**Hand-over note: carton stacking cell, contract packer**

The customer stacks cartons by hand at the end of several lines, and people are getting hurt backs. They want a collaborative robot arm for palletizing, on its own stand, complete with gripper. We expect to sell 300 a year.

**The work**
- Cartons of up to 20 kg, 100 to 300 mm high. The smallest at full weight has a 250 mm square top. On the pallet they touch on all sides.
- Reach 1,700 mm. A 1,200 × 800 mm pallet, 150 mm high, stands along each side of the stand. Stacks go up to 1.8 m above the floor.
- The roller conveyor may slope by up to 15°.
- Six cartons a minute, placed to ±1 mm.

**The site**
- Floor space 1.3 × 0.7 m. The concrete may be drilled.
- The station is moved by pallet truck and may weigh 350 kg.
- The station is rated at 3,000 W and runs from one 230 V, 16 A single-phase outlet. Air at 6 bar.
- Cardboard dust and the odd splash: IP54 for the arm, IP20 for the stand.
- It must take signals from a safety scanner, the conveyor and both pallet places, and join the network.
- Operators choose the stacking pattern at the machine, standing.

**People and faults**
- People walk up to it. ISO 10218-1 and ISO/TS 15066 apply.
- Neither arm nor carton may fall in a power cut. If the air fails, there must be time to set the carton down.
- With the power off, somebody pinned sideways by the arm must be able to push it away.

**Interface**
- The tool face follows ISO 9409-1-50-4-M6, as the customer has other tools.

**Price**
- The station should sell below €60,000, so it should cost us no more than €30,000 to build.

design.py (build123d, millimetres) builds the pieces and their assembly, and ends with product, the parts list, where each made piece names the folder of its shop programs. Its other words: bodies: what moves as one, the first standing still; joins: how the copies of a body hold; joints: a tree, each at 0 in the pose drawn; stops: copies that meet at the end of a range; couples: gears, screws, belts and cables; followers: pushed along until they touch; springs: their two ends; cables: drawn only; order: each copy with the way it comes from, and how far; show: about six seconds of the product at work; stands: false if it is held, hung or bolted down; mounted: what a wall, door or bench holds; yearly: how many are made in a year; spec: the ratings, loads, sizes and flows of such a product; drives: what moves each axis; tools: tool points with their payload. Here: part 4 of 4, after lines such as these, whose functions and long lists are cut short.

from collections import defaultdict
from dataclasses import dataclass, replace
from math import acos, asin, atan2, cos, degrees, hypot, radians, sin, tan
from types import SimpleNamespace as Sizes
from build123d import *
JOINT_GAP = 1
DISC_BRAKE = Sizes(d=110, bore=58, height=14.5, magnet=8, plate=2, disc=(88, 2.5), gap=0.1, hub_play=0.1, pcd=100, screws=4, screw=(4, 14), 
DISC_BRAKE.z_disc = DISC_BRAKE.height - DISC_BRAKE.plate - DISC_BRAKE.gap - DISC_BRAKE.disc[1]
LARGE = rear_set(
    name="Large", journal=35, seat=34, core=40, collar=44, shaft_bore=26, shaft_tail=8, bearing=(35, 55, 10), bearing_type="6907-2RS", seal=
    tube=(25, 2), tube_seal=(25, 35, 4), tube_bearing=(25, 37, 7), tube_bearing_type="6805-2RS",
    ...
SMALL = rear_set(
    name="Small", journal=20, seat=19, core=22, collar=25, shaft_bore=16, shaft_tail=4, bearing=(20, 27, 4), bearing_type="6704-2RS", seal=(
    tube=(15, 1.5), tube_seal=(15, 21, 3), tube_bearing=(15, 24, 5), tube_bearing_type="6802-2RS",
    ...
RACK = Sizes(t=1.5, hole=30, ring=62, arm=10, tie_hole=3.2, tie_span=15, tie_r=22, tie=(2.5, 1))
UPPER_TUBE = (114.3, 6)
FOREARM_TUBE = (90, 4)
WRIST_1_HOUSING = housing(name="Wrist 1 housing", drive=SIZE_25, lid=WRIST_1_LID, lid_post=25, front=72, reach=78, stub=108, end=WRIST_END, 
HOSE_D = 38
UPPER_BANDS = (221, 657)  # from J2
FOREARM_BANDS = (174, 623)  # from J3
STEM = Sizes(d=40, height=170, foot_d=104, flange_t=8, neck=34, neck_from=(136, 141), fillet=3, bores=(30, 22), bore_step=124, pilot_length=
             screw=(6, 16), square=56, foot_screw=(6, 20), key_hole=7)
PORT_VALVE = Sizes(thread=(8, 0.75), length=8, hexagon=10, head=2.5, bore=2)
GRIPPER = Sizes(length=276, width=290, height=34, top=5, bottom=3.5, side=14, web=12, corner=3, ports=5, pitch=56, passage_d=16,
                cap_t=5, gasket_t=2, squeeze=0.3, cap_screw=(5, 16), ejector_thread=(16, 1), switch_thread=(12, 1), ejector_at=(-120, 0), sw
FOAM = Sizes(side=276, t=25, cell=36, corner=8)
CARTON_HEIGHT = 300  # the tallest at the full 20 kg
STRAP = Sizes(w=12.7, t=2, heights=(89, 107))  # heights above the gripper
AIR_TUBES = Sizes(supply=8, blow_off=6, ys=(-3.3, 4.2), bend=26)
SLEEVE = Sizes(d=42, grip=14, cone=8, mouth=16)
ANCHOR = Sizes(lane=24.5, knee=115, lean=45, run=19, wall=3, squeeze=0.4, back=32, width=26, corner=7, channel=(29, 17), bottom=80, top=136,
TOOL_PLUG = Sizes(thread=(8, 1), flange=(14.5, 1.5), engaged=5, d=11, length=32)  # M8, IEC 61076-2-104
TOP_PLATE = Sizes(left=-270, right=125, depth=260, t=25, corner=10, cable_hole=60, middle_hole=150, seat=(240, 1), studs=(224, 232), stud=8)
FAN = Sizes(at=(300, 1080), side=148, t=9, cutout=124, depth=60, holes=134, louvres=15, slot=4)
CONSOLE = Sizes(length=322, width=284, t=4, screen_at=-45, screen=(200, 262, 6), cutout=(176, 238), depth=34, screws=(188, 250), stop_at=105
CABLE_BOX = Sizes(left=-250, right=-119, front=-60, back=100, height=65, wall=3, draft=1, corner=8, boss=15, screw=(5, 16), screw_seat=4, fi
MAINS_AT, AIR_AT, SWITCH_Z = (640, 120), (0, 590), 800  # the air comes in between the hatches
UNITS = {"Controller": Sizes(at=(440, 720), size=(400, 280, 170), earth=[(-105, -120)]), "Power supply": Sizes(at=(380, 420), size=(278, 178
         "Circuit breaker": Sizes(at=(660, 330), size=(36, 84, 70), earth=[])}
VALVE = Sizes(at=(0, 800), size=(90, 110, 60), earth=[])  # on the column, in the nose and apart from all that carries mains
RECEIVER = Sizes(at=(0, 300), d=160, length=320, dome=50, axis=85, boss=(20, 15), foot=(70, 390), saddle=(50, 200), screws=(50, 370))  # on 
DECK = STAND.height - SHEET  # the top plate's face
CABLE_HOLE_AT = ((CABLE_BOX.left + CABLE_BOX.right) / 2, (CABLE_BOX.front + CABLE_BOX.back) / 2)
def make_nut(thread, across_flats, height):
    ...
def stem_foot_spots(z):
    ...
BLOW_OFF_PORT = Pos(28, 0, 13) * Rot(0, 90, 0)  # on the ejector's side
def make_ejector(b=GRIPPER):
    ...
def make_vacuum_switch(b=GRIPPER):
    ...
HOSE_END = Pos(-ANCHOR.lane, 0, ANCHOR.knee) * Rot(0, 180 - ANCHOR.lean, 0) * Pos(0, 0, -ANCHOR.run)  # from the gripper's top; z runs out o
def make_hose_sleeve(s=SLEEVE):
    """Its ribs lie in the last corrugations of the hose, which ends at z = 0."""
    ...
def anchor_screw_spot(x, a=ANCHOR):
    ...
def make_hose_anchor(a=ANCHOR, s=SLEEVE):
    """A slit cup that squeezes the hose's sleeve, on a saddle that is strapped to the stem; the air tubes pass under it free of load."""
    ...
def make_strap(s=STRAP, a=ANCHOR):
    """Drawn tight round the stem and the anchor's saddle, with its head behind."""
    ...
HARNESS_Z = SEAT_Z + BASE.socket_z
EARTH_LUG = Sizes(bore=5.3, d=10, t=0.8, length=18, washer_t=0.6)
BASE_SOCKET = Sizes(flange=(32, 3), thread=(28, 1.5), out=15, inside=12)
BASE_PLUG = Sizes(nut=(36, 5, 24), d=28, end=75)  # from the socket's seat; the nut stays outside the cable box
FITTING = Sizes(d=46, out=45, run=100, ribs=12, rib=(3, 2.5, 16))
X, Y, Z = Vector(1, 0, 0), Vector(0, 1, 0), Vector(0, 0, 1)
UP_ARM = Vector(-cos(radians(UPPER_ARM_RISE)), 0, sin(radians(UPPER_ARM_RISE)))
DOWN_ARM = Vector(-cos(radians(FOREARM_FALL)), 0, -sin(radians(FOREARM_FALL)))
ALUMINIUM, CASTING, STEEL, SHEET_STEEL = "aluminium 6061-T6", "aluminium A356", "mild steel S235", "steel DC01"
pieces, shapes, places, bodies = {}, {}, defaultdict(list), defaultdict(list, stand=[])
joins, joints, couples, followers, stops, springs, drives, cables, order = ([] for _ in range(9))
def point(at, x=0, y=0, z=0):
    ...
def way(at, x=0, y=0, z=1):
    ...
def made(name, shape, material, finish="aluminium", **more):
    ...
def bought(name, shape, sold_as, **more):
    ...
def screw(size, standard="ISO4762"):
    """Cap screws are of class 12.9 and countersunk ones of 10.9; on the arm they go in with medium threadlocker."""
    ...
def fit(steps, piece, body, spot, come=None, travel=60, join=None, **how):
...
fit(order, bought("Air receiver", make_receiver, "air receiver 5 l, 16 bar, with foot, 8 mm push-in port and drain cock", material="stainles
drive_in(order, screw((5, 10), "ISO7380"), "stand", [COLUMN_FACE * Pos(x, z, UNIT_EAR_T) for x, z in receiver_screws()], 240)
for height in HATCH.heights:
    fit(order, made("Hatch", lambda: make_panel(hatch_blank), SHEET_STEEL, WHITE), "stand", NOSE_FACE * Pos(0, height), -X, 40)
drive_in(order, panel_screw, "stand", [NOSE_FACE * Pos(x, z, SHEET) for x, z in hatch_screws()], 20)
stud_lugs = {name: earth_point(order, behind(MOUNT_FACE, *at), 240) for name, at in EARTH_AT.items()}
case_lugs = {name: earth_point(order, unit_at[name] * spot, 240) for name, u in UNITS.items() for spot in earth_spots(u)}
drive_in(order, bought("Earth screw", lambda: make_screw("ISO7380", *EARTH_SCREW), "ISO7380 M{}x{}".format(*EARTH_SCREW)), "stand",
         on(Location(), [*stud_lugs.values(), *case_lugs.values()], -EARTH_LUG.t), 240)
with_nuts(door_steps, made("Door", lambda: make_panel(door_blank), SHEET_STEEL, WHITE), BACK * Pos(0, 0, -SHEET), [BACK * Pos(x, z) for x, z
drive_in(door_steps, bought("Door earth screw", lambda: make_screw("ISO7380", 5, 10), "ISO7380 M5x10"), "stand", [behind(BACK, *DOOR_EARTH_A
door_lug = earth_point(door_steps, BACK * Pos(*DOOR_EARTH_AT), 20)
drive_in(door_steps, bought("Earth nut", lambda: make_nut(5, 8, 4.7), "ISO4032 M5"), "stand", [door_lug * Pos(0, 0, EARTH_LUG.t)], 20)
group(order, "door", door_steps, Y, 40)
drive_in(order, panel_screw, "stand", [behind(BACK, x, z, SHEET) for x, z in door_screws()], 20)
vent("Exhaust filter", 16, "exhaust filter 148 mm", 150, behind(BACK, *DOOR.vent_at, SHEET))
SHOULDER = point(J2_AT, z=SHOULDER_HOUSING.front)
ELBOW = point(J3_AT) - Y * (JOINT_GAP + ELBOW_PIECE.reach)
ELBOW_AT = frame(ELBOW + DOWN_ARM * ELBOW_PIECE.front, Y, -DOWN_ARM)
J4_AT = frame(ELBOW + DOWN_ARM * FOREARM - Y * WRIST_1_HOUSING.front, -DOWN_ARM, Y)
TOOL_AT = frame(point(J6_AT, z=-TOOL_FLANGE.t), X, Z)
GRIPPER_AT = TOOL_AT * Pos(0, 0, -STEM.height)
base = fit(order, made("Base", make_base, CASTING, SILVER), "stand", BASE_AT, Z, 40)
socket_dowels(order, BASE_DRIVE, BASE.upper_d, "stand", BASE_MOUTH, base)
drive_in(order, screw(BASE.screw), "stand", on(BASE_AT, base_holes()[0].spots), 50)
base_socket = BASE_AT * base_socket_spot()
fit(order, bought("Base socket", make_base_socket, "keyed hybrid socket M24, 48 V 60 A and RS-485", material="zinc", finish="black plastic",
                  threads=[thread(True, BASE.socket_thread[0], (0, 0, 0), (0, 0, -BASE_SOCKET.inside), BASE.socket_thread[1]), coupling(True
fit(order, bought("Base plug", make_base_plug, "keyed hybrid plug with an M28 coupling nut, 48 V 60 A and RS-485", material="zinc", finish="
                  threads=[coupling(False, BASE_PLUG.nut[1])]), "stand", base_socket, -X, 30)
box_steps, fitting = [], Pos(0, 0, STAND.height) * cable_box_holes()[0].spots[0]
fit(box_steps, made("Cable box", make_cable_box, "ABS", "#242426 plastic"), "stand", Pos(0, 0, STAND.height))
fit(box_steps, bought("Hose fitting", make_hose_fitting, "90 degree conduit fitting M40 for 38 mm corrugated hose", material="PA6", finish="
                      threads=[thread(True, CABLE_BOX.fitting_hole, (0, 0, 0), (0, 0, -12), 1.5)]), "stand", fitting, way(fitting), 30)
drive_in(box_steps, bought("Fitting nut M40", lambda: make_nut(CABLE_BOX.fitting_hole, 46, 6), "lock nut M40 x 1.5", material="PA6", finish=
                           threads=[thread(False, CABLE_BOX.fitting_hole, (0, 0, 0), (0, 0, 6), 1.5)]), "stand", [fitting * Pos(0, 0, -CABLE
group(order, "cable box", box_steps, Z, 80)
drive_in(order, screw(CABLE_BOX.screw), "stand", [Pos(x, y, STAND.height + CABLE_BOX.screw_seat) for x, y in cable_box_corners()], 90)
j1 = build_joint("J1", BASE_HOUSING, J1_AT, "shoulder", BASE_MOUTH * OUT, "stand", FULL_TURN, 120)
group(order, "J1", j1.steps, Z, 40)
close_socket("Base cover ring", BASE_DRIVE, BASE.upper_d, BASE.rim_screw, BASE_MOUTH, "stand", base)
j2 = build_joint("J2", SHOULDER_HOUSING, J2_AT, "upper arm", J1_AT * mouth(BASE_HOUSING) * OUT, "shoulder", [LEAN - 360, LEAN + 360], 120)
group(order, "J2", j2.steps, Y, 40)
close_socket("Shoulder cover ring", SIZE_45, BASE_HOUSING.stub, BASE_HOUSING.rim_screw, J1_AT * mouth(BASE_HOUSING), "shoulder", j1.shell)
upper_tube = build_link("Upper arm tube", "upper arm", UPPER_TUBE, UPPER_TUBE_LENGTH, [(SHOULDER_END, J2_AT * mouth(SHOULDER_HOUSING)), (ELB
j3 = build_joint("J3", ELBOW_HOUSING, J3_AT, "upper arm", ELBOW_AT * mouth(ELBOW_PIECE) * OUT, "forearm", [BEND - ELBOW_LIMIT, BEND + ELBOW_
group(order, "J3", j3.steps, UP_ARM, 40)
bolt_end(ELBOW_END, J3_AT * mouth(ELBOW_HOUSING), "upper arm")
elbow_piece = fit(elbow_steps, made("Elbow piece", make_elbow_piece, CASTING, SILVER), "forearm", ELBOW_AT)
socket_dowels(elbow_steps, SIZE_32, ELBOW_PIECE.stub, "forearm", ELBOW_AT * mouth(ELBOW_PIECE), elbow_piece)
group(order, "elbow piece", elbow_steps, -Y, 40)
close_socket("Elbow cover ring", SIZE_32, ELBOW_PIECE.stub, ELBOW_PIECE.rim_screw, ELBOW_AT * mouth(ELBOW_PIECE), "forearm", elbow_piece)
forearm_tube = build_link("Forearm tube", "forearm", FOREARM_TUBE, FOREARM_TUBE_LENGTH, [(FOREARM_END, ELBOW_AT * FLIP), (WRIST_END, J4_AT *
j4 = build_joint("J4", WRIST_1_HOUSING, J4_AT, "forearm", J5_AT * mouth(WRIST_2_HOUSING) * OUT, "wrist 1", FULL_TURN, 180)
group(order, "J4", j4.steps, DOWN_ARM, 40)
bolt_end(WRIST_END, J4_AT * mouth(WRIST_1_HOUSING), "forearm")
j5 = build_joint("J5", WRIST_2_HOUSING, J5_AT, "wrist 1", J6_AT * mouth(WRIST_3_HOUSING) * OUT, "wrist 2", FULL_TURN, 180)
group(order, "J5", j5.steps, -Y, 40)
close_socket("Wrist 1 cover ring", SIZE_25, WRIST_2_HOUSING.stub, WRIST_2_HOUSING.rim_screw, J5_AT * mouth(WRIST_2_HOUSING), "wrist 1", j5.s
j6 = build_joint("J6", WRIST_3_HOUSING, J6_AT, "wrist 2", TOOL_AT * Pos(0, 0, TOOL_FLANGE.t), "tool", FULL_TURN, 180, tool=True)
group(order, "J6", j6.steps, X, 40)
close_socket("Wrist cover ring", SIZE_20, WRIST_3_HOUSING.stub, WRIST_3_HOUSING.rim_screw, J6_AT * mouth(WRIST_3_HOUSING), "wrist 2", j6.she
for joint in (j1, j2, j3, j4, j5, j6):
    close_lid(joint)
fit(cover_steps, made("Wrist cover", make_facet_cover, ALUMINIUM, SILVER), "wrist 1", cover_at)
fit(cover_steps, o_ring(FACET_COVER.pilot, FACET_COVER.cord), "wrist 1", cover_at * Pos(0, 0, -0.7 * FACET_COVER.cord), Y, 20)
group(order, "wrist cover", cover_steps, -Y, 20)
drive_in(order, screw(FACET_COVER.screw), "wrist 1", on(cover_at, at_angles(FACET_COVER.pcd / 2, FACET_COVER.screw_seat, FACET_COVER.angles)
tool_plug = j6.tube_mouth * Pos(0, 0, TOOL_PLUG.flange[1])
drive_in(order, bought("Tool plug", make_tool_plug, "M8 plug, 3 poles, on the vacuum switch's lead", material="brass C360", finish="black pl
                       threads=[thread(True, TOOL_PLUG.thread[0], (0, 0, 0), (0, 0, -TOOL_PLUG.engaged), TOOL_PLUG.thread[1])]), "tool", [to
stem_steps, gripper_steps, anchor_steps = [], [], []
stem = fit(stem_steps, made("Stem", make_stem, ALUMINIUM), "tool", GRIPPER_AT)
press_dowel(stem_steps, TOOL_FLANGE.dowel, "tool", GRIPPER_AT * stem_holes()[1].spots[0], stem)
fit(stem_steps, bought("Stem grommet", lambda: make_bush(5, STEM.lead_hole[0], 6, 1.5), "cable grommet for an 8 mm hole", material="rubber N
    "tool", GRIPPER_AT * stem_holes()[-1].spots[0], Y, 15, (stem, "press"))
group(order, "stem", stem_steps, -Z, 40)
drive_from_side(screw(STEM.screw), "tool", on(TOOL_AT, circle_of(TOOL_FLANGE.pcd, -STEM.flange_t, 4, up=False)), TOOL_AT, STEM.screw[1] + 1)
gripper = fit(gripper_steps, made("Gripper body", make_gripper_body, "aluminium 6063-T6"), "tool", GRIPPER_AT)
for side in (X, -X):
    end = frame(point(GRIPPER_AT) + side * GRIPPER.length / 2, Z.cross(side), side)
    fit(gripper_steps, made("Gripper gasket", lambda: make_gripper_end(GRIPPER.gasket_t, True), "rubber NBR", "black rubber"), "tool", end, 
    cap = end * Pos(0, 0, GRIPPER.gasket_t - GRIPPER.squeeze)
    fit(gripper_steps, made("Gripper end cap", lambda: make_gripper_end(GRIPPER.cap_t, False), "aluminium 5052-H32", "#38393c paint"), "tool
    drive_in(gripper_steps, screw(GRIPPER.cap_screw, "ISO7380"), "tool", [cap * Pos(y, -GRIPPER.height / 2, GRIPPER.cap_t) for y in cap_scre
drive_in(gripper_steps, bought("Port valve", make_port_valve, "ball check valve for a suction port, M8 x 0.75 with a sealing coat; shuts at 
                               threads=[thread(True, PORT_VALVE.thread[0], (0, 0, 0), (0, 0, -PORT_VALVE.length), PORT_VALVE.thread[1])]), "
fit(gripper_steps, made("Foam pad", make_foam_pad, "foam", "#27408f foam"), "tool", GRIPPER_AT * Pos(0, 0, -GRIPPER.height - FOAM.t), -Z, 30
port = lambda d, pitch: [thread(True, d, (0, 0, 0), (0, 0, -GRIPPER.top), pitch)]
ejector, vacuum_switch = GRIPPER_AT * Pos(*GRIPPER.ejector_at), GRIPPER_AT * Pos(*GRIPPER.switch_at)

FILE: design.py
drive_in(gripper_steps, bought("Ejector", make_ejector, "vacuum ejector with non-return valve and blow-off port, 200 l/min and 75 kPa from 100 l/min of air at 4 to 6 bar, silenced, sealed port M16 x 1", material=ALUMINIUM, finish="aluminium",
                               threads=port(*GRIPPER.ejector_thread)), "tool", [ejector], 20)
drive_in(gripper_steps, bought("Vacuum switch", make_vacuum_switch, "vacuum switch, 12 V, sealed port M12 x 1", material="PC", finish="grey plastic", threads=port(*GRIPPER.switch_thread)), "tool", [vacuum_switch], 20)
group(order, "gripper", gripper_steps, -Z, 40)
drive_in(order, screw(STEM.foot_screw), "tool", on(GRIPPER_AT, stem_foot_spots(STEM.flange_t)), 30)
anchor = fit(anchor_steps, made("Hose anchor", make_hose_anchor, "PA12", "#8d9094 plastic"), "tool", GRIPPER_AT)
hose_end, ear = GRIPPER_AT * HOSE_END, ANCHOR.slit / 2 + ANCHOR.ear[0]
fit(anchor_steps, bought("Hose sleeve", make_hose_sleeve, "end sleeve for 38 mm corrugated hose", material="rubber NBR", finish="black rubber"), "tool", hose_end, -way(hose_end), 30, (anchor, "clamp"))
drive_in(anchor_steps, screw(ANCHOR.screw), "tool", [GRIPPER_AT * anchor_screw_spot(ear)], 25)
drive_in(anchor_steps, bought("Lock nut M4", lambda: make_nut(4, 7, 5), "ISO10511 M4"), "tool", [GRIPPER_AT * anchor_screw_spot(-ear)], 15)
group(order, "hose anchor", anchor_steps, -X, 40)
for height in STRAP.heights:
    strap = fit(order, bought("Hose strap", make_strap, "heavy cable tie 12.7 x 230, 1100 N", material="PA6", finish="black plastic"), "tool", GRIPPER_AT * Pos(0, 0, height), join=(stem, "tie"), in_place="tied")
    joins.append([strap, anchor, "tie"])

holders = [hose_holder("Upper arm band", UPPER_TUBE, upper_tube, "upper arm", SHOULDER + UP_ARM * s, UP_ARM, Y.cross(UP_ARM)) for s in UPPER_BANDS]
holders += [hose_holder("Forearm band", FOREARM_TUBE, forearm_tube, "forearm", ELBOW + DOWN_ARM * s, DOWN_ARM, Y.cross(DOWN_ARM)) for s in FOREARM_BANDS]

# ---------------------------------------------------------------- cables
# Rails: 230 V 16 A from the inlet, through the circuit breaker and the main switch, to the supply.
#   Earth, 2.5 mm2, goes from the inlet to its own stud on the mounting plate, and from a stud each to the supply's case, the controller's case and the door.
#   Motor link: 48 V 62 A from the supply to the controller; 30 A lasting and 60 A at peak through its 32 A branch breaker and two safety contactors to the base socket.
#     The braking shunt is on the arm's side of the contactors. The link feeds the bridges only, and the controller limits their sum.
#   48 V 15 A of that for the three wrists, through a fuse and an outlet of their own on J3's board, where the wire steps down from 6 to 1.5 mm2.
#   Brake line: 48 V 2 A from the supply, through its own fuse and a second pole of each contactor, in the control cable. It alone feeds every brake and every board's converter: 0.7 A, and 1 A while a brake pulls.
#   12 V 0.2 A for the gate drivers and 3.3 V 0.1 A on each drive board, from that converter.
#   24 V 2 A from the controller for the stop button, touch panel, lamps, fan, valve block and the cell's sockets, each on a cable of its own.
# Each drive board carries its motor's three phases (J1, J2: 28 A rated, 42 A peak; J3: 17 and 28 A; J4: 7 and 14 A; J5, J6: 4.5 and 10 A),
#   switches its brake on the brake line (0.4 A; wrists 0.3 A; one after another), and reads both encoder rings through the head that is soldered under it.
# 48 V, 0 V and the control cable, with the RS-485 pair and the brake line, run from board to board through the hollow shafts. J6's board feeds and reads the vacuum switch through the tool socket.
# The controller holds J2 and J3 to 30 deg/s when they lower.
# Either stop button or the scanner makes the drives brake the arm. The longest stop is J1's, at full reach and 120 deg/s: 1120 N m on 175 kg m2 with its rotor, 0.3 s.
#   The contactors drop at standstill, or after 1 s at the latest. Either one takes the current from all brakes and gate drivers, whatever a drive does and whatever a falling joint feeds into the link.
#   In a power cut J2's brake shuts in 60 ms and stops the lowering arm with 1440 - 700 N m in 0.2 s more; the gear's drag is not counted.
# The suction valve is open without current, so a carton stays held through a stop or a power cut; only a blow-off pulse lets it go.
#   If the air fails, the pressure switch has the arm set the carton down, which takes 4.5 s at most. The receiver runs the ejector for 6 s, from 6 down to 4 bar.
#   After that, or if a tube bursts, the ejector's non-return valve and the port valves keep the vacuum: on 16 cells 40 kPa fall to the 12 that carry 20 kg in 16 s, or in 3.5 s if the board passes 10 l/min.
# Motor leads and the small boards' harness end in the blind-mate sockets under the boards. The other wires end in keyed plugs on top, of which only the sockets are drawn
SUPPLY, RETURN, CONTROL, SIGNAL, EARTH, AIR = "#b3261e rubber", "black rubber", "#2d7d3a rubber", "grey rubber", "#9ab82a rubber", "#9fa4a8 plastic"
PLUG_DEPTH = (8, 8, 1, 1)  # how far each wire's plug enters its socket
WORLD = Location()


def via(body, at, p, heading=None):
    return [body, point(at, *p), heading and way(at, *heading)]


def cable(d, finish, *through):
    """Where a point has no heading, the cable runs fair between its neighbours."""
    for before, here, after in zip(through, through[1:], through[2:]):
        here[2] = here[2] or ((here[1] - before[1]).normalized() + (after[1] - here[1]).normalized()).normalized()
    cables.append({"d": d, "finish": finish, "through": list(through)})


def back(run):
    return [[body, p, -heading] for body, p, heading in run[::-1]]


def tube_run(j, k, across=0, start=0):
    """Wire k from the mouth of a joint's cable tube, or `start` within it, to its socket on the board. On the way it is tied under the rack, or held by the board's grommet."""
    g, r = j.h.drive, j.h.drive.rear
    at, y, z = j.at * Rot(0, 0, r.socket_angles[k]), (r.outlet_ys if j is j3 else r.socket_ys)[k] + across, g.z_board + r.socket_z
    x, lane, top = (0, r.lanes[k], j.h.z_lid_post - RACK.t - r.wires[k] / 2) if r.rack_lift else (1.5, y, z)
    run = [via(j.out_body, at, (x, lane, start - g.hub_t), (0, 0, 1)), via(j.body, at, (x, lane, top - r.bend), (0, 0, 1)), via(j.body, at, (x + r.bend, lane, top), (1, 0, 0))]
    run += [via(j.body, at, (RACK.tie_r + 1, lane, top), (1, 0, 0))] * bool(r.rack_lift)
    return [*run, via(j.body, at, (r.socket_r + PLUG_DEPTH[k], y, z), (1, 0, 0))]


def stub_run(j, k):
    """Wire k from a joint's board into the housing's stub: round the rim of a large board, or from the socket under a small one down the can's notch."""
    g, r = j.h.drive, j.h.drive.rear
    if r is LARGE:
        x, y = r.stub_pads[k]
        z, rim = g.z_board + r.socket_z, ((r.board_d / 2 + 1.5 * r.wires[0]) ** 2 - y ** 2) ** 0.5
        return [via(j.body, j.at, (x - PLUG_DEPTH[k], y, z), (1, 0, 0)), via(j.body, j.at, (rim - r.bend, y, z), (1, 0, 0)), via(j.body, j.at, (rim, y, z - r.bend), (0, 0, -1)),
                *[via(j.body, j.at, (x, r.lanes[k], g.z_can + z), heading) for x, z, heading in [(84, 28, (0, 0, -1)), (95, 4.5, (1, 0, -1)) if j.h.takes else (102, 10, (1, 0, 0))]]]
    x = r.plugs[1].r
    last = via(j.body, j.at, (37.5, r.lanes[k], g.z_can + 7), (1, 0, -2)) if j.h.takes else via(j.body, j.at, (x + r.bend, r.lanes[k], g.z_can_end - r.bend), (1, 0, 0))
    return [via(j.body, j.at, (x, r.lanes[k], g.z_can_end), (0, 0, -1)), last]


def through_stub(j, k, into):
    """The same, on to the mouth of the cable tube that stands in that stub, and along it."""
    run, entry = stub_run(j, k), tube_run(into, k)
    entry[0][1] = point(j.at, j.h.reach + JOINT_GAP - into.h.drive.hub_t, j.h.drive.rear.lanes[k], j.h.front + 1.5 * (j.h.drive.rear is SMALL))
    return run + entry


for k, colour in enumerate((SUPPLY, RETURN, CONTROL)):
    heavy, light, lane = LARGE.wires[k], SMALL.wires[k], LARGE.lanes[k]
    cable(heavy, colour, via("stand", unit_at["Controller"], (170, UNITS["Controller"].size[1] / 2, 150 + 3 * lane), (0, 1, 0)), via("stand", WORLD, (140, 116 + lane, 980), (-4, 0, 1)),
          via("stand", WORLD, (-110, 116 + lane, 1040), (-4, 0, 1)), via("stand", WORLD, (CABLE_HOLE_AT[0], 8 + lane, DECK - TOP_PLATE.t), (0, 0, 1)),
          via("stand", WORLD, (CABLE_HOLE_AT[0], lane, HARNESS_Z - 16), (0, 0, 1)), via("stand", base_socket, (0, lane, BASE_PLUG.end), (0, 0, -1)))
    cable(heavy, colour, via("stand", base_socket, (0, lane, -BASE_SOCKET.inside), (0, 0, -1)), *tube_run(j1, k))
    cable(heavy, colour, *through_stub(j1, k, j2))
    cable(heavy, colour, *stub_run(j2, k), *back(stub_run(j3, k)))
    cable(light, colour, *back(tube_run(j3, k)), via("forearm", ELBOW_AT, (0, lane, 0), (0, 0, -1)), via("forearm", J4_AT, (WRIST_1_HOUSING.reach, lane, WRIST_1_HOUSING.front - 5), (-1, 0, 0)), *back(stub_run(j4, k)))
    cable(light, colour, *back(through_stub(j5, k, j4)))
    cable(light, colour, *back(through_stub(j6, k, j5)))

for j in (j1, j2, j3, j4, j5, j6):
    g, r = j.h.drive, j.h.drive.rear
    p, lead, z = r.plugs[0], j.at * Rot(0, 0, r.plugs[0].angle), g.z_can_end + r.motor_lead / 2 + 0.3
    for phase in (-1, 0, 1):
        cable(r.motor_lead, RETURN, *[via(j.body, lead, (x, phase * (r.motor_lead + 0.1), z), (1, 0, 0)) for x in (0.45 * g.stator[0], p.r - p.t / 2)])
    for side, colour in ((-0.6, SUPPLY), (0.6, RETURN)):
        x, coil = r.brake_socket[0] + side, g.z_plate + DISC_BRAKE.lead_z + side
        rising = [] if r.clutch else [via(j.body, j.at, (-DISC_BRAKE.d / 2, 0, coil), (-1, 0, 0)), *[via(j.body, j.at, (x, 0, z), (0, 0, 1)) for z in (coil + 5, g.z_board - 1)]]
        cable(1, colour, *rising, *[via(j.body, j.at, (x, y, g.z_board + 4), (0, 1, 0)) for y in (SMALL.solenoid[0] / 2 - 0.5, r.brake_socket[1])])

lead_height = STEM.lead_hole[1]
for side, colour in ((-1.3, SUPPLY), (0, SIGNAL), (1.3, RETURN)):  # the vacuum switch's 12 V, signal and return
    cable(1.2, colour, *tube_run(j6, 3, side, 10))
    cable(1.2, colour, via("tool", tool_plug, (side, 0, TOOL_PLUG.length), (0, 0, 1)), via("tool", GRIPPER_AT, (side, 0, lead_height + 15), (0, 0, -1)),
          via("tool", GRIPPER_AT, (side, 15, lead_height), (0, 1, 0)), via("tool", GRIPPER_AT, (side, STEM.d / 2 + 8, lead_height), (0, 1, 0)), via("tool", vacuum_switch, (side, 0, 22), (0, 0, -1)))


def terminal(unit, side, along, depth, leaving=True):
    """A terminal on the top (side 1) or the bottom (side -1) of a unit in the stand."""
    return via("stand", unit_at[unit], (along, side * UNITS[unit].size[1] / 2, depth), (0, side if leaving else -side, 0))


def tail(at, length, across=0, leaving=False):
    """The rear of a device in a panel."""
    return via("stand", at, (across, 0, -length), (0, 0, -1 if leaving else 1))


def barrel(lug, leaving=False):
    return via("stand", lug, (0, -EARTH_LUG.length, 2.6), (0, -1 if leaving else 1, 0))


cable(8, SIGNAL, tail(mains_inlet, 30, -3, True), terminal("Circuit breaker", -1, 0, 45, False))
cable(8, SIGNAL, terminal("Circuit breaker", 1, 0, 45), via("stand", WORLD, (680, 20, 520), (0, 0, 1)), via("stand", WORLD, (680, 20, SWITCH_Z - 60), (0, 0, 1)), tail(main_switch, 50, -5))
cable(3, EARTH, tail(mains_inlet, 30, 5, True), barrel(stud_lugs["Mains inlet"]))
cable(3, EARTH, barrel(stud_lugs["Door"], True), via("stand", WORLD, (590, 20, 170), (0, 1, 0)), via("stand", WORLD, (600, 125, 270), (0, 1, 3)), barrel(door_lug))
for unit, lug in case_lugs.items():
    start, end = barrel(stud_lugs[unit], True), barrel(lug)
    sag = Z * (end[1].Y - start[1].Y) / 2
    rise = Vector(end[1].X, end[1].Y, start[1].Z)
    cable(3, EARTH, start, ["stand", (start[1] + rise) / 2 - sag, Y], ["stand", rise, Z], end)
cable(8, SIGNAL, tail(main_switch, 50, 5, True), via("stand", WORLD, (690, -20, SWITCH_Z - 60), (0, 0, -1)), via("stand", WORLD, (690, -20, 590), (0, 0, -1)),
      via("stand", WORLD, (600, -20, 550), (-1, 0, 0)), terminal("Power supply", 1, -110, 50, False))
for along, colour in ((84, SUPPLY), (96, RETURN)):
    cable(6, colour, terminal("Power supply", 1, along, 50), terminal("Controller", -1, along + 60, 50, False))
cable(6, SIGNAL, terminal("Controller", 1, 190, 150), via("stand", WORLD, (110, 120, 940), (-4, 0, 1)), via("stand", WORLD, (-110, 120, 960), (-1, 0, 0)),
      via("stand", valve, (-30, VALVE.size[1] / 2, 30), (0, -1, 0)))
for socket in cell_sockets:
    x = socket.position.X
    cable(6, SIGNAL, tail(socket, 30, leaving=True), via("stand", WORLD, (x, 60, 200), (0, 0, 1)), terminal("Controller", -1, UNITS["Controller"].at[0] - x, 130, False))
cable(5, SIGNAL, terminal("Controller", 1, -180, 74), tail(stop_button, 50))
cable(6, SIGNAL, terminal("Controller", 1, -110, 74), tail(screen, CONSOLE.depth))
cable(4, SIGNAL, terminal("Controller", 1, 110, 40), tail(fan, FAN.depth, 60))
for lamp, depth in zip(lamps, (40, 130)):
    cable(4, SIGNAL, terminal("Controller", 1, 20, depth), tail(lamp, 30))

# Air at 6 bar: bulkhead, valve block with the receiver behind its check valve, hose fitting, then two tubes inside the corrugated hose to the wrist, and under the anchor to the ejector's supply and blow-off ports
cable(AIR_TUBES.supply, AIR, tail(air_inlet, 14, leaving=True), via("stand", valve, (0, -VALVE.size[1] / 2, 30), (0, 1, 0)))
cable(AIR_TUBES.supply, AIR, via("stand", receiver, (0, RECEIVER.length / 2 + RECEIVER.boss[1], RECEIVER.axis), (0, 1, 0)), via("stand", COLUMN_FACE, (30, AIR_AT[1], 45), (0, 1, 0)),
      via("stand", valve, (30, -VALVE.size[1] / 2, 30), (0, 1, 0)))
hose = [via("stand", fitting, (FITTING.run - 30, 0, FITTING.out), (1, 0, 0)), via("stand", fitting, (FITTING.run + 5, 0, FITTING.out), (1, 0, 0)),
        via("stand", WORLD, (40, -146, 1226)), via("stand", WORLD, (206, -120, 1228)), via("stand", WORLD, (305, 0, 1304)),
        via("shoulder", WORLD, (230, 150, 1430)), via("upper arm", WORLD, (60, 215, 1534)), via("upper arm", WORLD, (-62, 215, 1589)), *holders[:2],
        via("upper arm", WORLD, (-673, 190, 1898)), via("upper arm", WORLD, (-800, 130, 1969)), via("forearm", WORLD, (-905, 60, 1880)), *holders[2:],
        via("forearm", WORLD, (-1385, 100, 1288)), via("wrist 1", WORLD, (-1466, 50, 1226)), via("wrist 1", WORLD, (-1390, -40, 1172)),
        via("wrist 2", WORLD, (-1250, -102, 1135), (10, -3, -1)),
        via("tool", hose_end, (0, 0, -SLEEVE.grip), (0, 0, 1)), via("tool", hose_end, (0, 0, 0), (0, 0, 1))]
cable(HOSE_D, "black plastic", *hose)
elbow_r, knee = FITTING.d / 2 + 2, AIR_TUBES.bend * tan(radians(ANCHOR.lean / 2))
loop = (-GRIPPER.ejector_at[0] - ANCHOR.lane) / 4  # the supply tube's S, down, up and down again
to_ejector = ([via("tool", ejector, (x * loop, AIR_TUBES.ys[0] * x / 4, ANCHOR.bottom + z * loop), heading) for x, z, heading in ((3, -1, (-1, 0, 0)), (2, 0, (0, 0, 1)), (1, 1, (-1, 0, 0)), (0, 0, (0, 0, -1)))]
              + [via("tool", ejector, (0, 0, 38), (0, 0, -1))],
              [via("tool", GRIPPER_AT, (-ANCHOR.lane - 22, 22, 42), (-1, 0, -1)), via("tool", ejector * BLOW_OFF_PORT, (0, 0, 0), (0, 0, -1))])
for d, y, last in zip((AIR_TUBES.supply, AIR_TUBES.blow_off), AIR_TUBES.ys, to_ejector):
    cable(d, AIR, via("stand", valve, (15 - 3 * y, VALVE.size[1] / 2, 45), (0, 1, 0)), via("stand", WORLD, (CABLE_BOX.fitting_x + y, 24, DECK - TOP_PLATE.t), (0, 0, 1)),
          *[via("stand", fitting, (0, y, z), (0, 0, 1)) for z in (-20, FITTING.out - elbow_r)], via("stand", fitting, (elbow_r, y, FITTING.out), (1, 0, 0)),
          *[[body, p + Y * y, heading] for body, p, heading in hose], via("tool", hose_end, (0, y, ANCHOR.run - knee), (0, 0, 1)),
          *[via("tool", GRIPPER_AT, (-ANCHOR.lane, y, z), (0, 0, -1)) for z in (ANCHOR.knee - knee, ANCHOR.bottom)], *last)


def copies(name):
    shape = shapes[name]()
    return [at * shape for at in places[name]]


if __name__ == "__main__":
    assembly = Compound(children=[
        *copies("Floor plate"),  # Floor plate
        *copies("Column"),  # Column
        *copies("Column head"),  # Column head
        *copies("Top plate"),  # Top plate
        *copies("Mounting plate"),  # Mounting plate
        *copies("Hood"),  # Hood
        *copies("Clinch nut M4"),  # Clinch nut M4
        *copies("Nose cover"),  # Nose cover
        *copies("Column strip"),  # Column strip
        *copies("Front panel"),  # Front panel
        *copies("Back panel"),  # Back panel
        *copies("Dowel 8x20"),  # Dowel 8x20
        *copies("Seam seal"),  # Seam seal
        *copies("Deck grommet"),  # Deck grommet
        *copies("Button screw M4x8"),  # Button screw M4x8
        *copies("Panel nut M22"),  # Panel nut M22
        *copies("Console fascia"),  # Console fascia
        *copies("Touch panel"),  # Touch panel
        *copies("Button screw M4x12"),  # Button screw M4x12
        *copies("Stop button"),  # Stop button
        *copies("Signal lamp"),  # Signal lamp
        *copies("Signal lamp lens"),  # Signal lamp lens
        *copies("Main switch"),  # Main switch
        *copies("Mains inlet"),  # Mains inlet
        *copies("Air bulkhead"),  # Air bulkhead
        *copies("Safety socket"),  # Safety socket
        *copies("Conveyor socket"),  # Conveyor socket
        *copies("Pallet socket"),  # Pallet socket
        *copies("Network socket"),  # Network socket
        *copies("Filter fan"),  # Filter fan
        *copies("Controller"),  # Controller
        *copies("Button screw M5x8"),  # Button screw M5x8
        *copies("Power supply"),  # Power supply
        *copies("Circuit breaker"),  # Circuit breaker
        *copies("Vacuum valve"),  # Vacuum valve
        *copies("Button screw M5x10"),  # Button screw M5x10
        *copies("Air receiver"),  # Air receiver
        *copies("Hatch"),  # Hatch
        *copies("Earth lock washer"),  # Earth lock washer
        *copies("Earth lug"),  # Earth lug
        *copies("Earth screw"),  # Earth screw
        *copies("Door"),  # Door
        *copies("Door earth screw"),  # Door earth screw
        *copies("Earth nut"),  # Earth nut
        *copies("Exhaust filter"),  # Exhaust filter
        *copies("Base"),  # Base
        *copies("Dowel 10x16"),  # Dowel 10x16
        *copies("Cap screw M10x30"),  # Cap screw M10x30
        *copies("Base socket"),  # Base socket
        *copies("Base plug"),  # Base plug
        *copies("Cable box"),  # Cable box
        *copies("Hose fitting"),  # Hose fitting
        *copies("Fitting nut M40"),  # Fitting nut M40
        *copies("Cap screw M5x16"),  # Cap screw M5x16
        *copies("Base housing"),  # Base housing
        *copies("Dowel 4x40"),  # Dowel 4x40
        *copies("Size 45 circular spline"),  # Size 45 circular spline
        *copies("Size 45 gear spacer"),  # Size 45 gear spacer
        *copies("Dowel 4x10"),  # Dowel 4x10
        *copies("Size 45 cable tube"),  # Size 45 cable tube
        *copies("Size 45 flexspline"),  # Size 45 flexspline
        *copies("Size 45 output bearing outer ring"),  # Size 45 output bearing outer ring
        *copies("Size 45 output bearing inner ring"),  # Size 45 output bearing inner ring
        *copies("Dowel 4x30"),  # Dowel 4x30
        *copies("Cap screw M6x80"),  # Cap screw M6x80
        *copies("Size 45 motor can"),  # Size 45 motor can
        *copies("Large shaft seal"),  # Large shaft seal
        *copies("Size 45 stator"),  # Size 45 stator
        *copies("Size 45 rotor shaft"),  # Size 45 rotor shaft
        *copies("Size 45 rotor"),  # Size 45 rotor
        *copies("Large bearing outer ring"),  # Large bearing outer ring
        *copies("Large bearing inner ring"),  # Large bearing inner ring
        *copies("Large rear plate"),  # Large rear plate
        *copies("Cap screw M4x35"),  # Cap screw M4x35
        *copies("Large motor socket"),  # Large motor socket
        *copies("Brake hub"),  # Brake hub
        *copies("Size 45 wave generator"),  # Size 45 wave generator
        *copies("Large tube seal"),  # Large tube seal
        *copies("Cap screw M8x90"),  # Cap screw M8x90
        *copies("Large tube bearing outer ring"),  # Large tube bearing outer ring
        *copies("Large tube bearing inner ring"),  # Large tube bearing inner ring
        *copies("Brake 5.5 Nm"),  # Brake 5.5 Nm
        *copies("Brake disc 5.5 Nm"),  # Brake disc 5.5 Nm
        *copies("Cap screw M4x14"),  # Cap screw M4x14
        *copies("Heat block"),  # Heat block
        *copies("Cap screw M4x16"),  # Cap screw M4x16
        *copies("Gap pad"),  # Gap pad
        *copies("Large motor encoder ring"),  # Large motor encoder ring
        *copies("Base output flange"),  # Base output flange
        *copies("Cap screw M12x45"),  # Cap screw M12x45
        *copies("Large wire guard"),  # Large wire guard
        *copies("Large output encoder ring"),  # Large output encoder ring
        *copies("Standoff M4x15"),  # Standoff M4x15
        *copies("Large drive board"),  # Large drive board
        *copies("Large encoder reader"),  # Large encoder reader
        *copies("Large motor plug"),  # Large motor plug
        *copies("Wire rack"),  # Wire rack
        *copies("Cable tie"),  # Cable tie
        *copies("Standoff M4x8"),  # Standoff M4x8
        *copies("Countersunk screw M6x16"),  # Countersunk screw M6x16
        *copies("Base cover ring"),  # Base cover ring
        *copies("Shoulder housing"),  # Shoulder housing
        *copies("Brake 9 Nm"),  # Brake 9 Nm
        *copies("Brake disc 9 Nm"),  # Brake disc 9 Nm
        *copies("Size 45 output flange"),  # Size 45 output flange
        *copies("Standoff M4x18"),  # Standoff M4x18
        *copies("Countersunk screw M6x20"),  # Countersunk screw M6x20
        *copies("Shoulder cover ring"),  # Shoulder cover ring
        *copies("Shoulder flange"),  # Shoulder flange
        *copies("Upper arm tube"),  # Upper arm tube
        *copies("Elbow flange"),  # Elbow flange
        *copies("Dowel 6x14"),  # Dowel 6x14
        *copies("Dowel 5x12"),  # Dowel 5x12
        *copies("Dowel 6x10"),  # Dowel 6x10
        *copies("Cap screw M6x20"),  # Cap screw M6x20
        *copies("Elbow housing"),  # Elbow housing
        *copies("Dowel 4x20"),  # Dowel 4x20
        *copies("Size 32 circular spline"),  # Size 32 circular spline
        *copies("Size 32 gear spacer"),  # Size 32 gear spacer
        *copies("Cap screw M5x20"),  # Cap screw M5x20
        *copies("Size 32 cable tube"),  # Size 32 cable tube
        *copies("Size 32 flexspline"),  # Size 32 flexspline
        *copies("Size 32 output bearing outer ring"),  # Size 32 output bearing outer ring
        *copies("Size 32 output bearing inner ring"),  # Size 32 output bearing inner ring
        *copies("Dowel 3x28"),  # Dowel 3x28
        *copies("Cap screw M5x55"),  # Cap screw M5x55
        *copies("Size 32 motor can"),  # Size 32 motor can
        *copies("Size 32 stator"),  # Size 32 stator
        *copies("Size 32 rotor shaft"),  # Size 32 rotor shaft
        *copies("Size 32 rotor"),  # Size 32 rotor
        *copies("Size 32 wave generator"),  # Size 32 wave generator
        *copies("Cap screw M5x65"),  # Cap screw M5x65
        *copies("Size 32 output flange"),  # Size 32 output flange
        *copies("Cap screw M8x35"),  # Cap screw M8x35
        *copies("Elbow piece"),  # Elbow piece
        *copies("Dowel 8x16"),  # Dowel 8x16
        *copies("Countersunk screw M5x20"),  # Countersunk screw M5x20
        *copies("Elbow cover ring"),  # Elbow cover ring
        *copies("Forearm flange"),  # Forearm flange
        *copies("Forearm tube"),  # Forearm tube
        *copies("Wrist flange"),  # Wrist flange
        *copies("Dowel 6x8"),  # Dowel 6x8
        *copies("Wrist 1 housing"),  # Wrist 1 housing
        *copies("Dowel 3x24"),  # Dowel 3x24
        *copies("Size 25 circular spline"),  # Size 25 circular spline
        *copies("Size 25 gear spacer"),  # Size 25 gear spacer
        *copies("Dowel 3x8"),  # Dowel 3x8
        *copies("Size 25 cable tube"),  # Size 25 cable tube
        *copies("Size 25 flexspline"),  # Size 25 flexspline
        *copies("Size 25 output bearing outer ring"),  # Size 25 output bearing outer ring
        *copies("Size 25 output bearing inner ring"),  # Size 25 output bearing inner ring
        *copies("Dowel 3x20"),  # Dowel 3x20
        *copies("Cap screw M3x45"),  # Cap screw M3x45
        *copies("Size 25 motor can"),  # Size 25 motor can
        *copies("Small shaft seal"),  # Small shaft seal
        *copies("Size 25 stator"),  # Size 25 stator
        *copies("Size 25 rotor shaft"),  # Size 25 rotor shaft
        *copies("Size 25 rotor"),  # Size 25 rotor
        *copies("Small bearing outer ring"),  # Small bearing outer ring
        *copies("Small bearing inner ring"),  # Small bearing inner ring
        *copies("Small brake spring"),  # Small brake spring
        *copies("Small rear plate"),  # Small rear plate
        *copies("Cap screw M3x20"),  # Cap screw M3x20
        *copies("Small motor socket"),  # Small motor socket
        *copies("Small harness socket"),  # Small harness socket
        *copies("Small friction washer"),  # Small friction washer
        *copies("Small pressure ring"),  # Small pressure ring
        *copies("Small clutch hub"),  # Small clutch hub
        *copies("Small catch plate"),  # Small catch plate
        *copies("Size 25 wave spring"),  # Size 25 wave spring
        *copies("Clutch shim"),  # Clutch shim
        *copies("Small retaining ring"),  # Small retaining ring
        *copies("Size 25 wave generator"),  # Size 25 wave generator
        *copies("Small tube seal"),  # Small tube seal
        *copies("Cap screw M4x55"),  # Cap screw M4x55
        *copies("Small tube bearing outer ring"),  # Small tube bearing outer ring
        *copies("Small tube bearing inner ring"),  # Small tube bearing inner ring
        *copies("Small brake pin"),  # Small brake pin
        *copies("Small solenoid bracket"),  # Small solenoid bracket
        *copies("Cap screw M2.5x8"),  # Cap screw M2.5x8
        *copies("Small solenoid"),  # Small solenoid
        *copies("Small solenoid plunger"),  # Small solenoid plunger
        *copies("Small motor encoder ring"),  # Small motor encoder ring
        *copies("Size 25 output flange"),  # Size 25 output flange
        *copies("Cap screw M6x30"),  # Cap screw M6x30
        *copies("Small wire guard"),  # Small wire guard
        *copies("Small output encoder ring"),  # Small output encoder ring
        *copies("Standoff M3x10"),  # Standoff M3x10
        *copies("Small drive board"),  # Small drive board
        *copies("Small encoder reader"),  # Small encoder reader
        *copies("Small motor plug"),  # Small motor plug
        *copies("Small harness plug"),  # Small harness plug
        *copies("Board grommet"),  # Board grommet
        *copies("Standoff M3x25"),  # Standoff M3x25
        *copies("Wrist 2 housing"),  # Wrist 2 housing
        *copies("Size 20 circular spline"),  # Size 20 circular spline
        *copies("Size 20 gear spacer"),  # Size 20 gear spacer
        *copies("Size 20 cable tube"),  # Size 20 cable tube
        *copies("Size 20 flexspline"),  # Size 20 flexspline
        *copies("Size 20 output bearing outer ring"),  # Size 20 output bearing outer ring
        *copies("Size 20 output bearing inner ring"),  # Size 20 output bearing inner ring
        *copies("Dowel 2x18"),  # Dowel 2x18
        *copies("Cap screw M3x40"),  # Cap screw M3x40
        *copies("Size 20 motor can"),  # Size 20 motor can
        *copies("Size 20 stator"),  # Size 20 stator
        *copies("Size 20 rotor shaft"),  # Size 20 rotor shaft
        *copies("Size 20 rotor"),  # Size 20 rotor
        *copies("Size 20 wave spring"),  # Size 20 wave spring
        *copies("Size 20 wave generator"),  # Size 20 wave generator
        *copies("Size 20 output flange"),  # Size 20 output flange
        *copies("Cap screw M5x25"),  # Cap screw M5x25
        *copies("Standoff M3x8"),  # Standoff M3x8
        *copies("Countersunk screw M4x12"),  # Countersunk screw M4x12
        *copies("Wrist 1 cover ring"),  # Wrist 1 cover ring
        *copies("Wrist 3 housing"),  # Wrist 3 housing
        *copies("Tool flange"),  # Tool flange
        *copies("Tool socket"),  # Tool socket
        *copies("Wrist cover ring"),  # Wrist cover ring
        *copies("O-ring 181x2"),  # O-ring 181x2
        *copies("Large lid"),  # Large lid
        *copies("Sealing screw M4x10"),  # Sealing screw M4x10
        *copies("O-ring 159x2"),  # O-ring 159x2
        *copies("Elbow lid"),  # Elbow lid
        *copies("O-ring 106x1.5"),  # O-ring 106x1.5
        *copies("Wrist 1 lid"),  # Wrist 1 lid
        *copies("Sealing screw M3x8"),  # Sealing screw M3x8
        *copies("O-ring 75x1.5"),  # O-ring 75x1.5
        *copies("Wrist lid"),  # Wrist lid
        *copies("O-ring 55x1.5"),  # O-ring 55x1.5
        *copies("Wrist cover"),  # Wrist cover
        *copies("Cap screw M3x16"),  # Cap screw M3x16
        *copies("Tool plug"),  # Tool plug
        *copies("Stem"),  # Stem
        *copies("Dowel 6x12"),  # Dowel 6x12
        *copies("Stem grommet"),  # Stem grommet
        *copies("Cap screw M6x16"),  # Cap screw M6x16
        *copies("Gripper body"),  # Gripper body
        *copies("Gripper gasket"),  # Gripper gasket
        *copies("Gripper end cap"),  # Gripper end cap
        *copies("Button screw M5x16"),  # Button screw M5x16
        *copies("Port valve"),  # Port valve
        *copies("Foam pad"),  # Foam pad
        *copies("Ejector"),  # Ejector
        *copies("Vacuum switch"),  # Vacuum switch
        *copies("Hose anchor"),  # Hose anchor
        *copies("Hose sleeve"),  # Hose sleeve
        *copies("Cap screw M4x20"),  # Cap screw M4x20
        *copies("Lock nut M4"),  # Lock nut M4
        *copies("Hose strap"),  # Hose strap
        *copies("Upper arm band"),  # Upper arm band
        *copies("Hose holder"),  # Hose holder
        *copies("Cap screw M5x18"),  # Cap screw M5x18
        *copies("Lock nut M5"),  # Lock nut M5
        *copies("Forearm band"),  # Forearm band
    ])

product = {
    "name": "Palletizing cobot, 20 kg, 1700 mm", "yearly": 300,
    "pieces": pieces, "bodies": bodies, "joins": joins, "joints": joints, "couples": couples, "followers": followers, "stops": stops, "springs": springs, "drives": drives, "cables": cables, "order": order,
    # The arm is rated at its flange. With 20 kg and the gripper at full reach J2 holds 700 of its lasting 750 N m.
    # A carton 300 high hangs with its middle 435 under the wrist axes, and the controller keeps it within 25 degrees of plumb and under 5 m/s2 sideways.
    # J4 then holds 62 N m tilted, 72 swinging and 100 with both (80 rated, 160 peak, brake 180); J5 holds 40, 48 and 83 (50, 105, 130).
    "tools": [{"on": j6.flange, "at": point(TOOL_AT), "payload_kg": 20}],
    # Four M16 floor anchors hold the stand.
    "stands": False, "mounted": [floor_plate],
    "show": [{"move": {"J2": 20, "J3": -5, "J4": -15}, "seconds": 1},
             {"move": {"J1": 90, "J2": 20, "J3": -20, "J4": 0, "J5": 12, "J6": -180}, "seconds": 1.5},
             {"move": {"J2": -8, "J3": -18, "J4": 26, "J5": 0}, "seconds": 1.2},
             {"move": {"J2": 20, "J3": -5, "J4": -15, "J6": -90}, "seconds": 0.9},
             {"move": {"J1": 0, "J6": 180}, "seconds": 1.8},
             {"move": {"J2": 0, "J3": 0, "J4": 0, "J6": 0}, "seconds": 1.1}],
    "spec": {"grams": 300000, "volts": 230, "watts": 3000, "ip": 20, "mates": [[j6.flange, "PCD 50"]],
             "flows": [{"of": "air", "bar": 0.6, "in": point(GRIPPER_AT, z=-GRIPPER.height - PORT_VALVE.head - 2), "out": point(ejector, z=10), "bore": PORT_VALVE.bore - 0.2}],
             "loads": [{"on": gripper, "newtons": 260, "way": [0, 0, -1]},
                       {"on": gripper, "newtons": 220, "way": [-4, 0, -3], "at": point(GRIPPER_AT, z=-GRIPPER.height - FOAM.t - CARTON_HEIGHT / 2)}]},
}
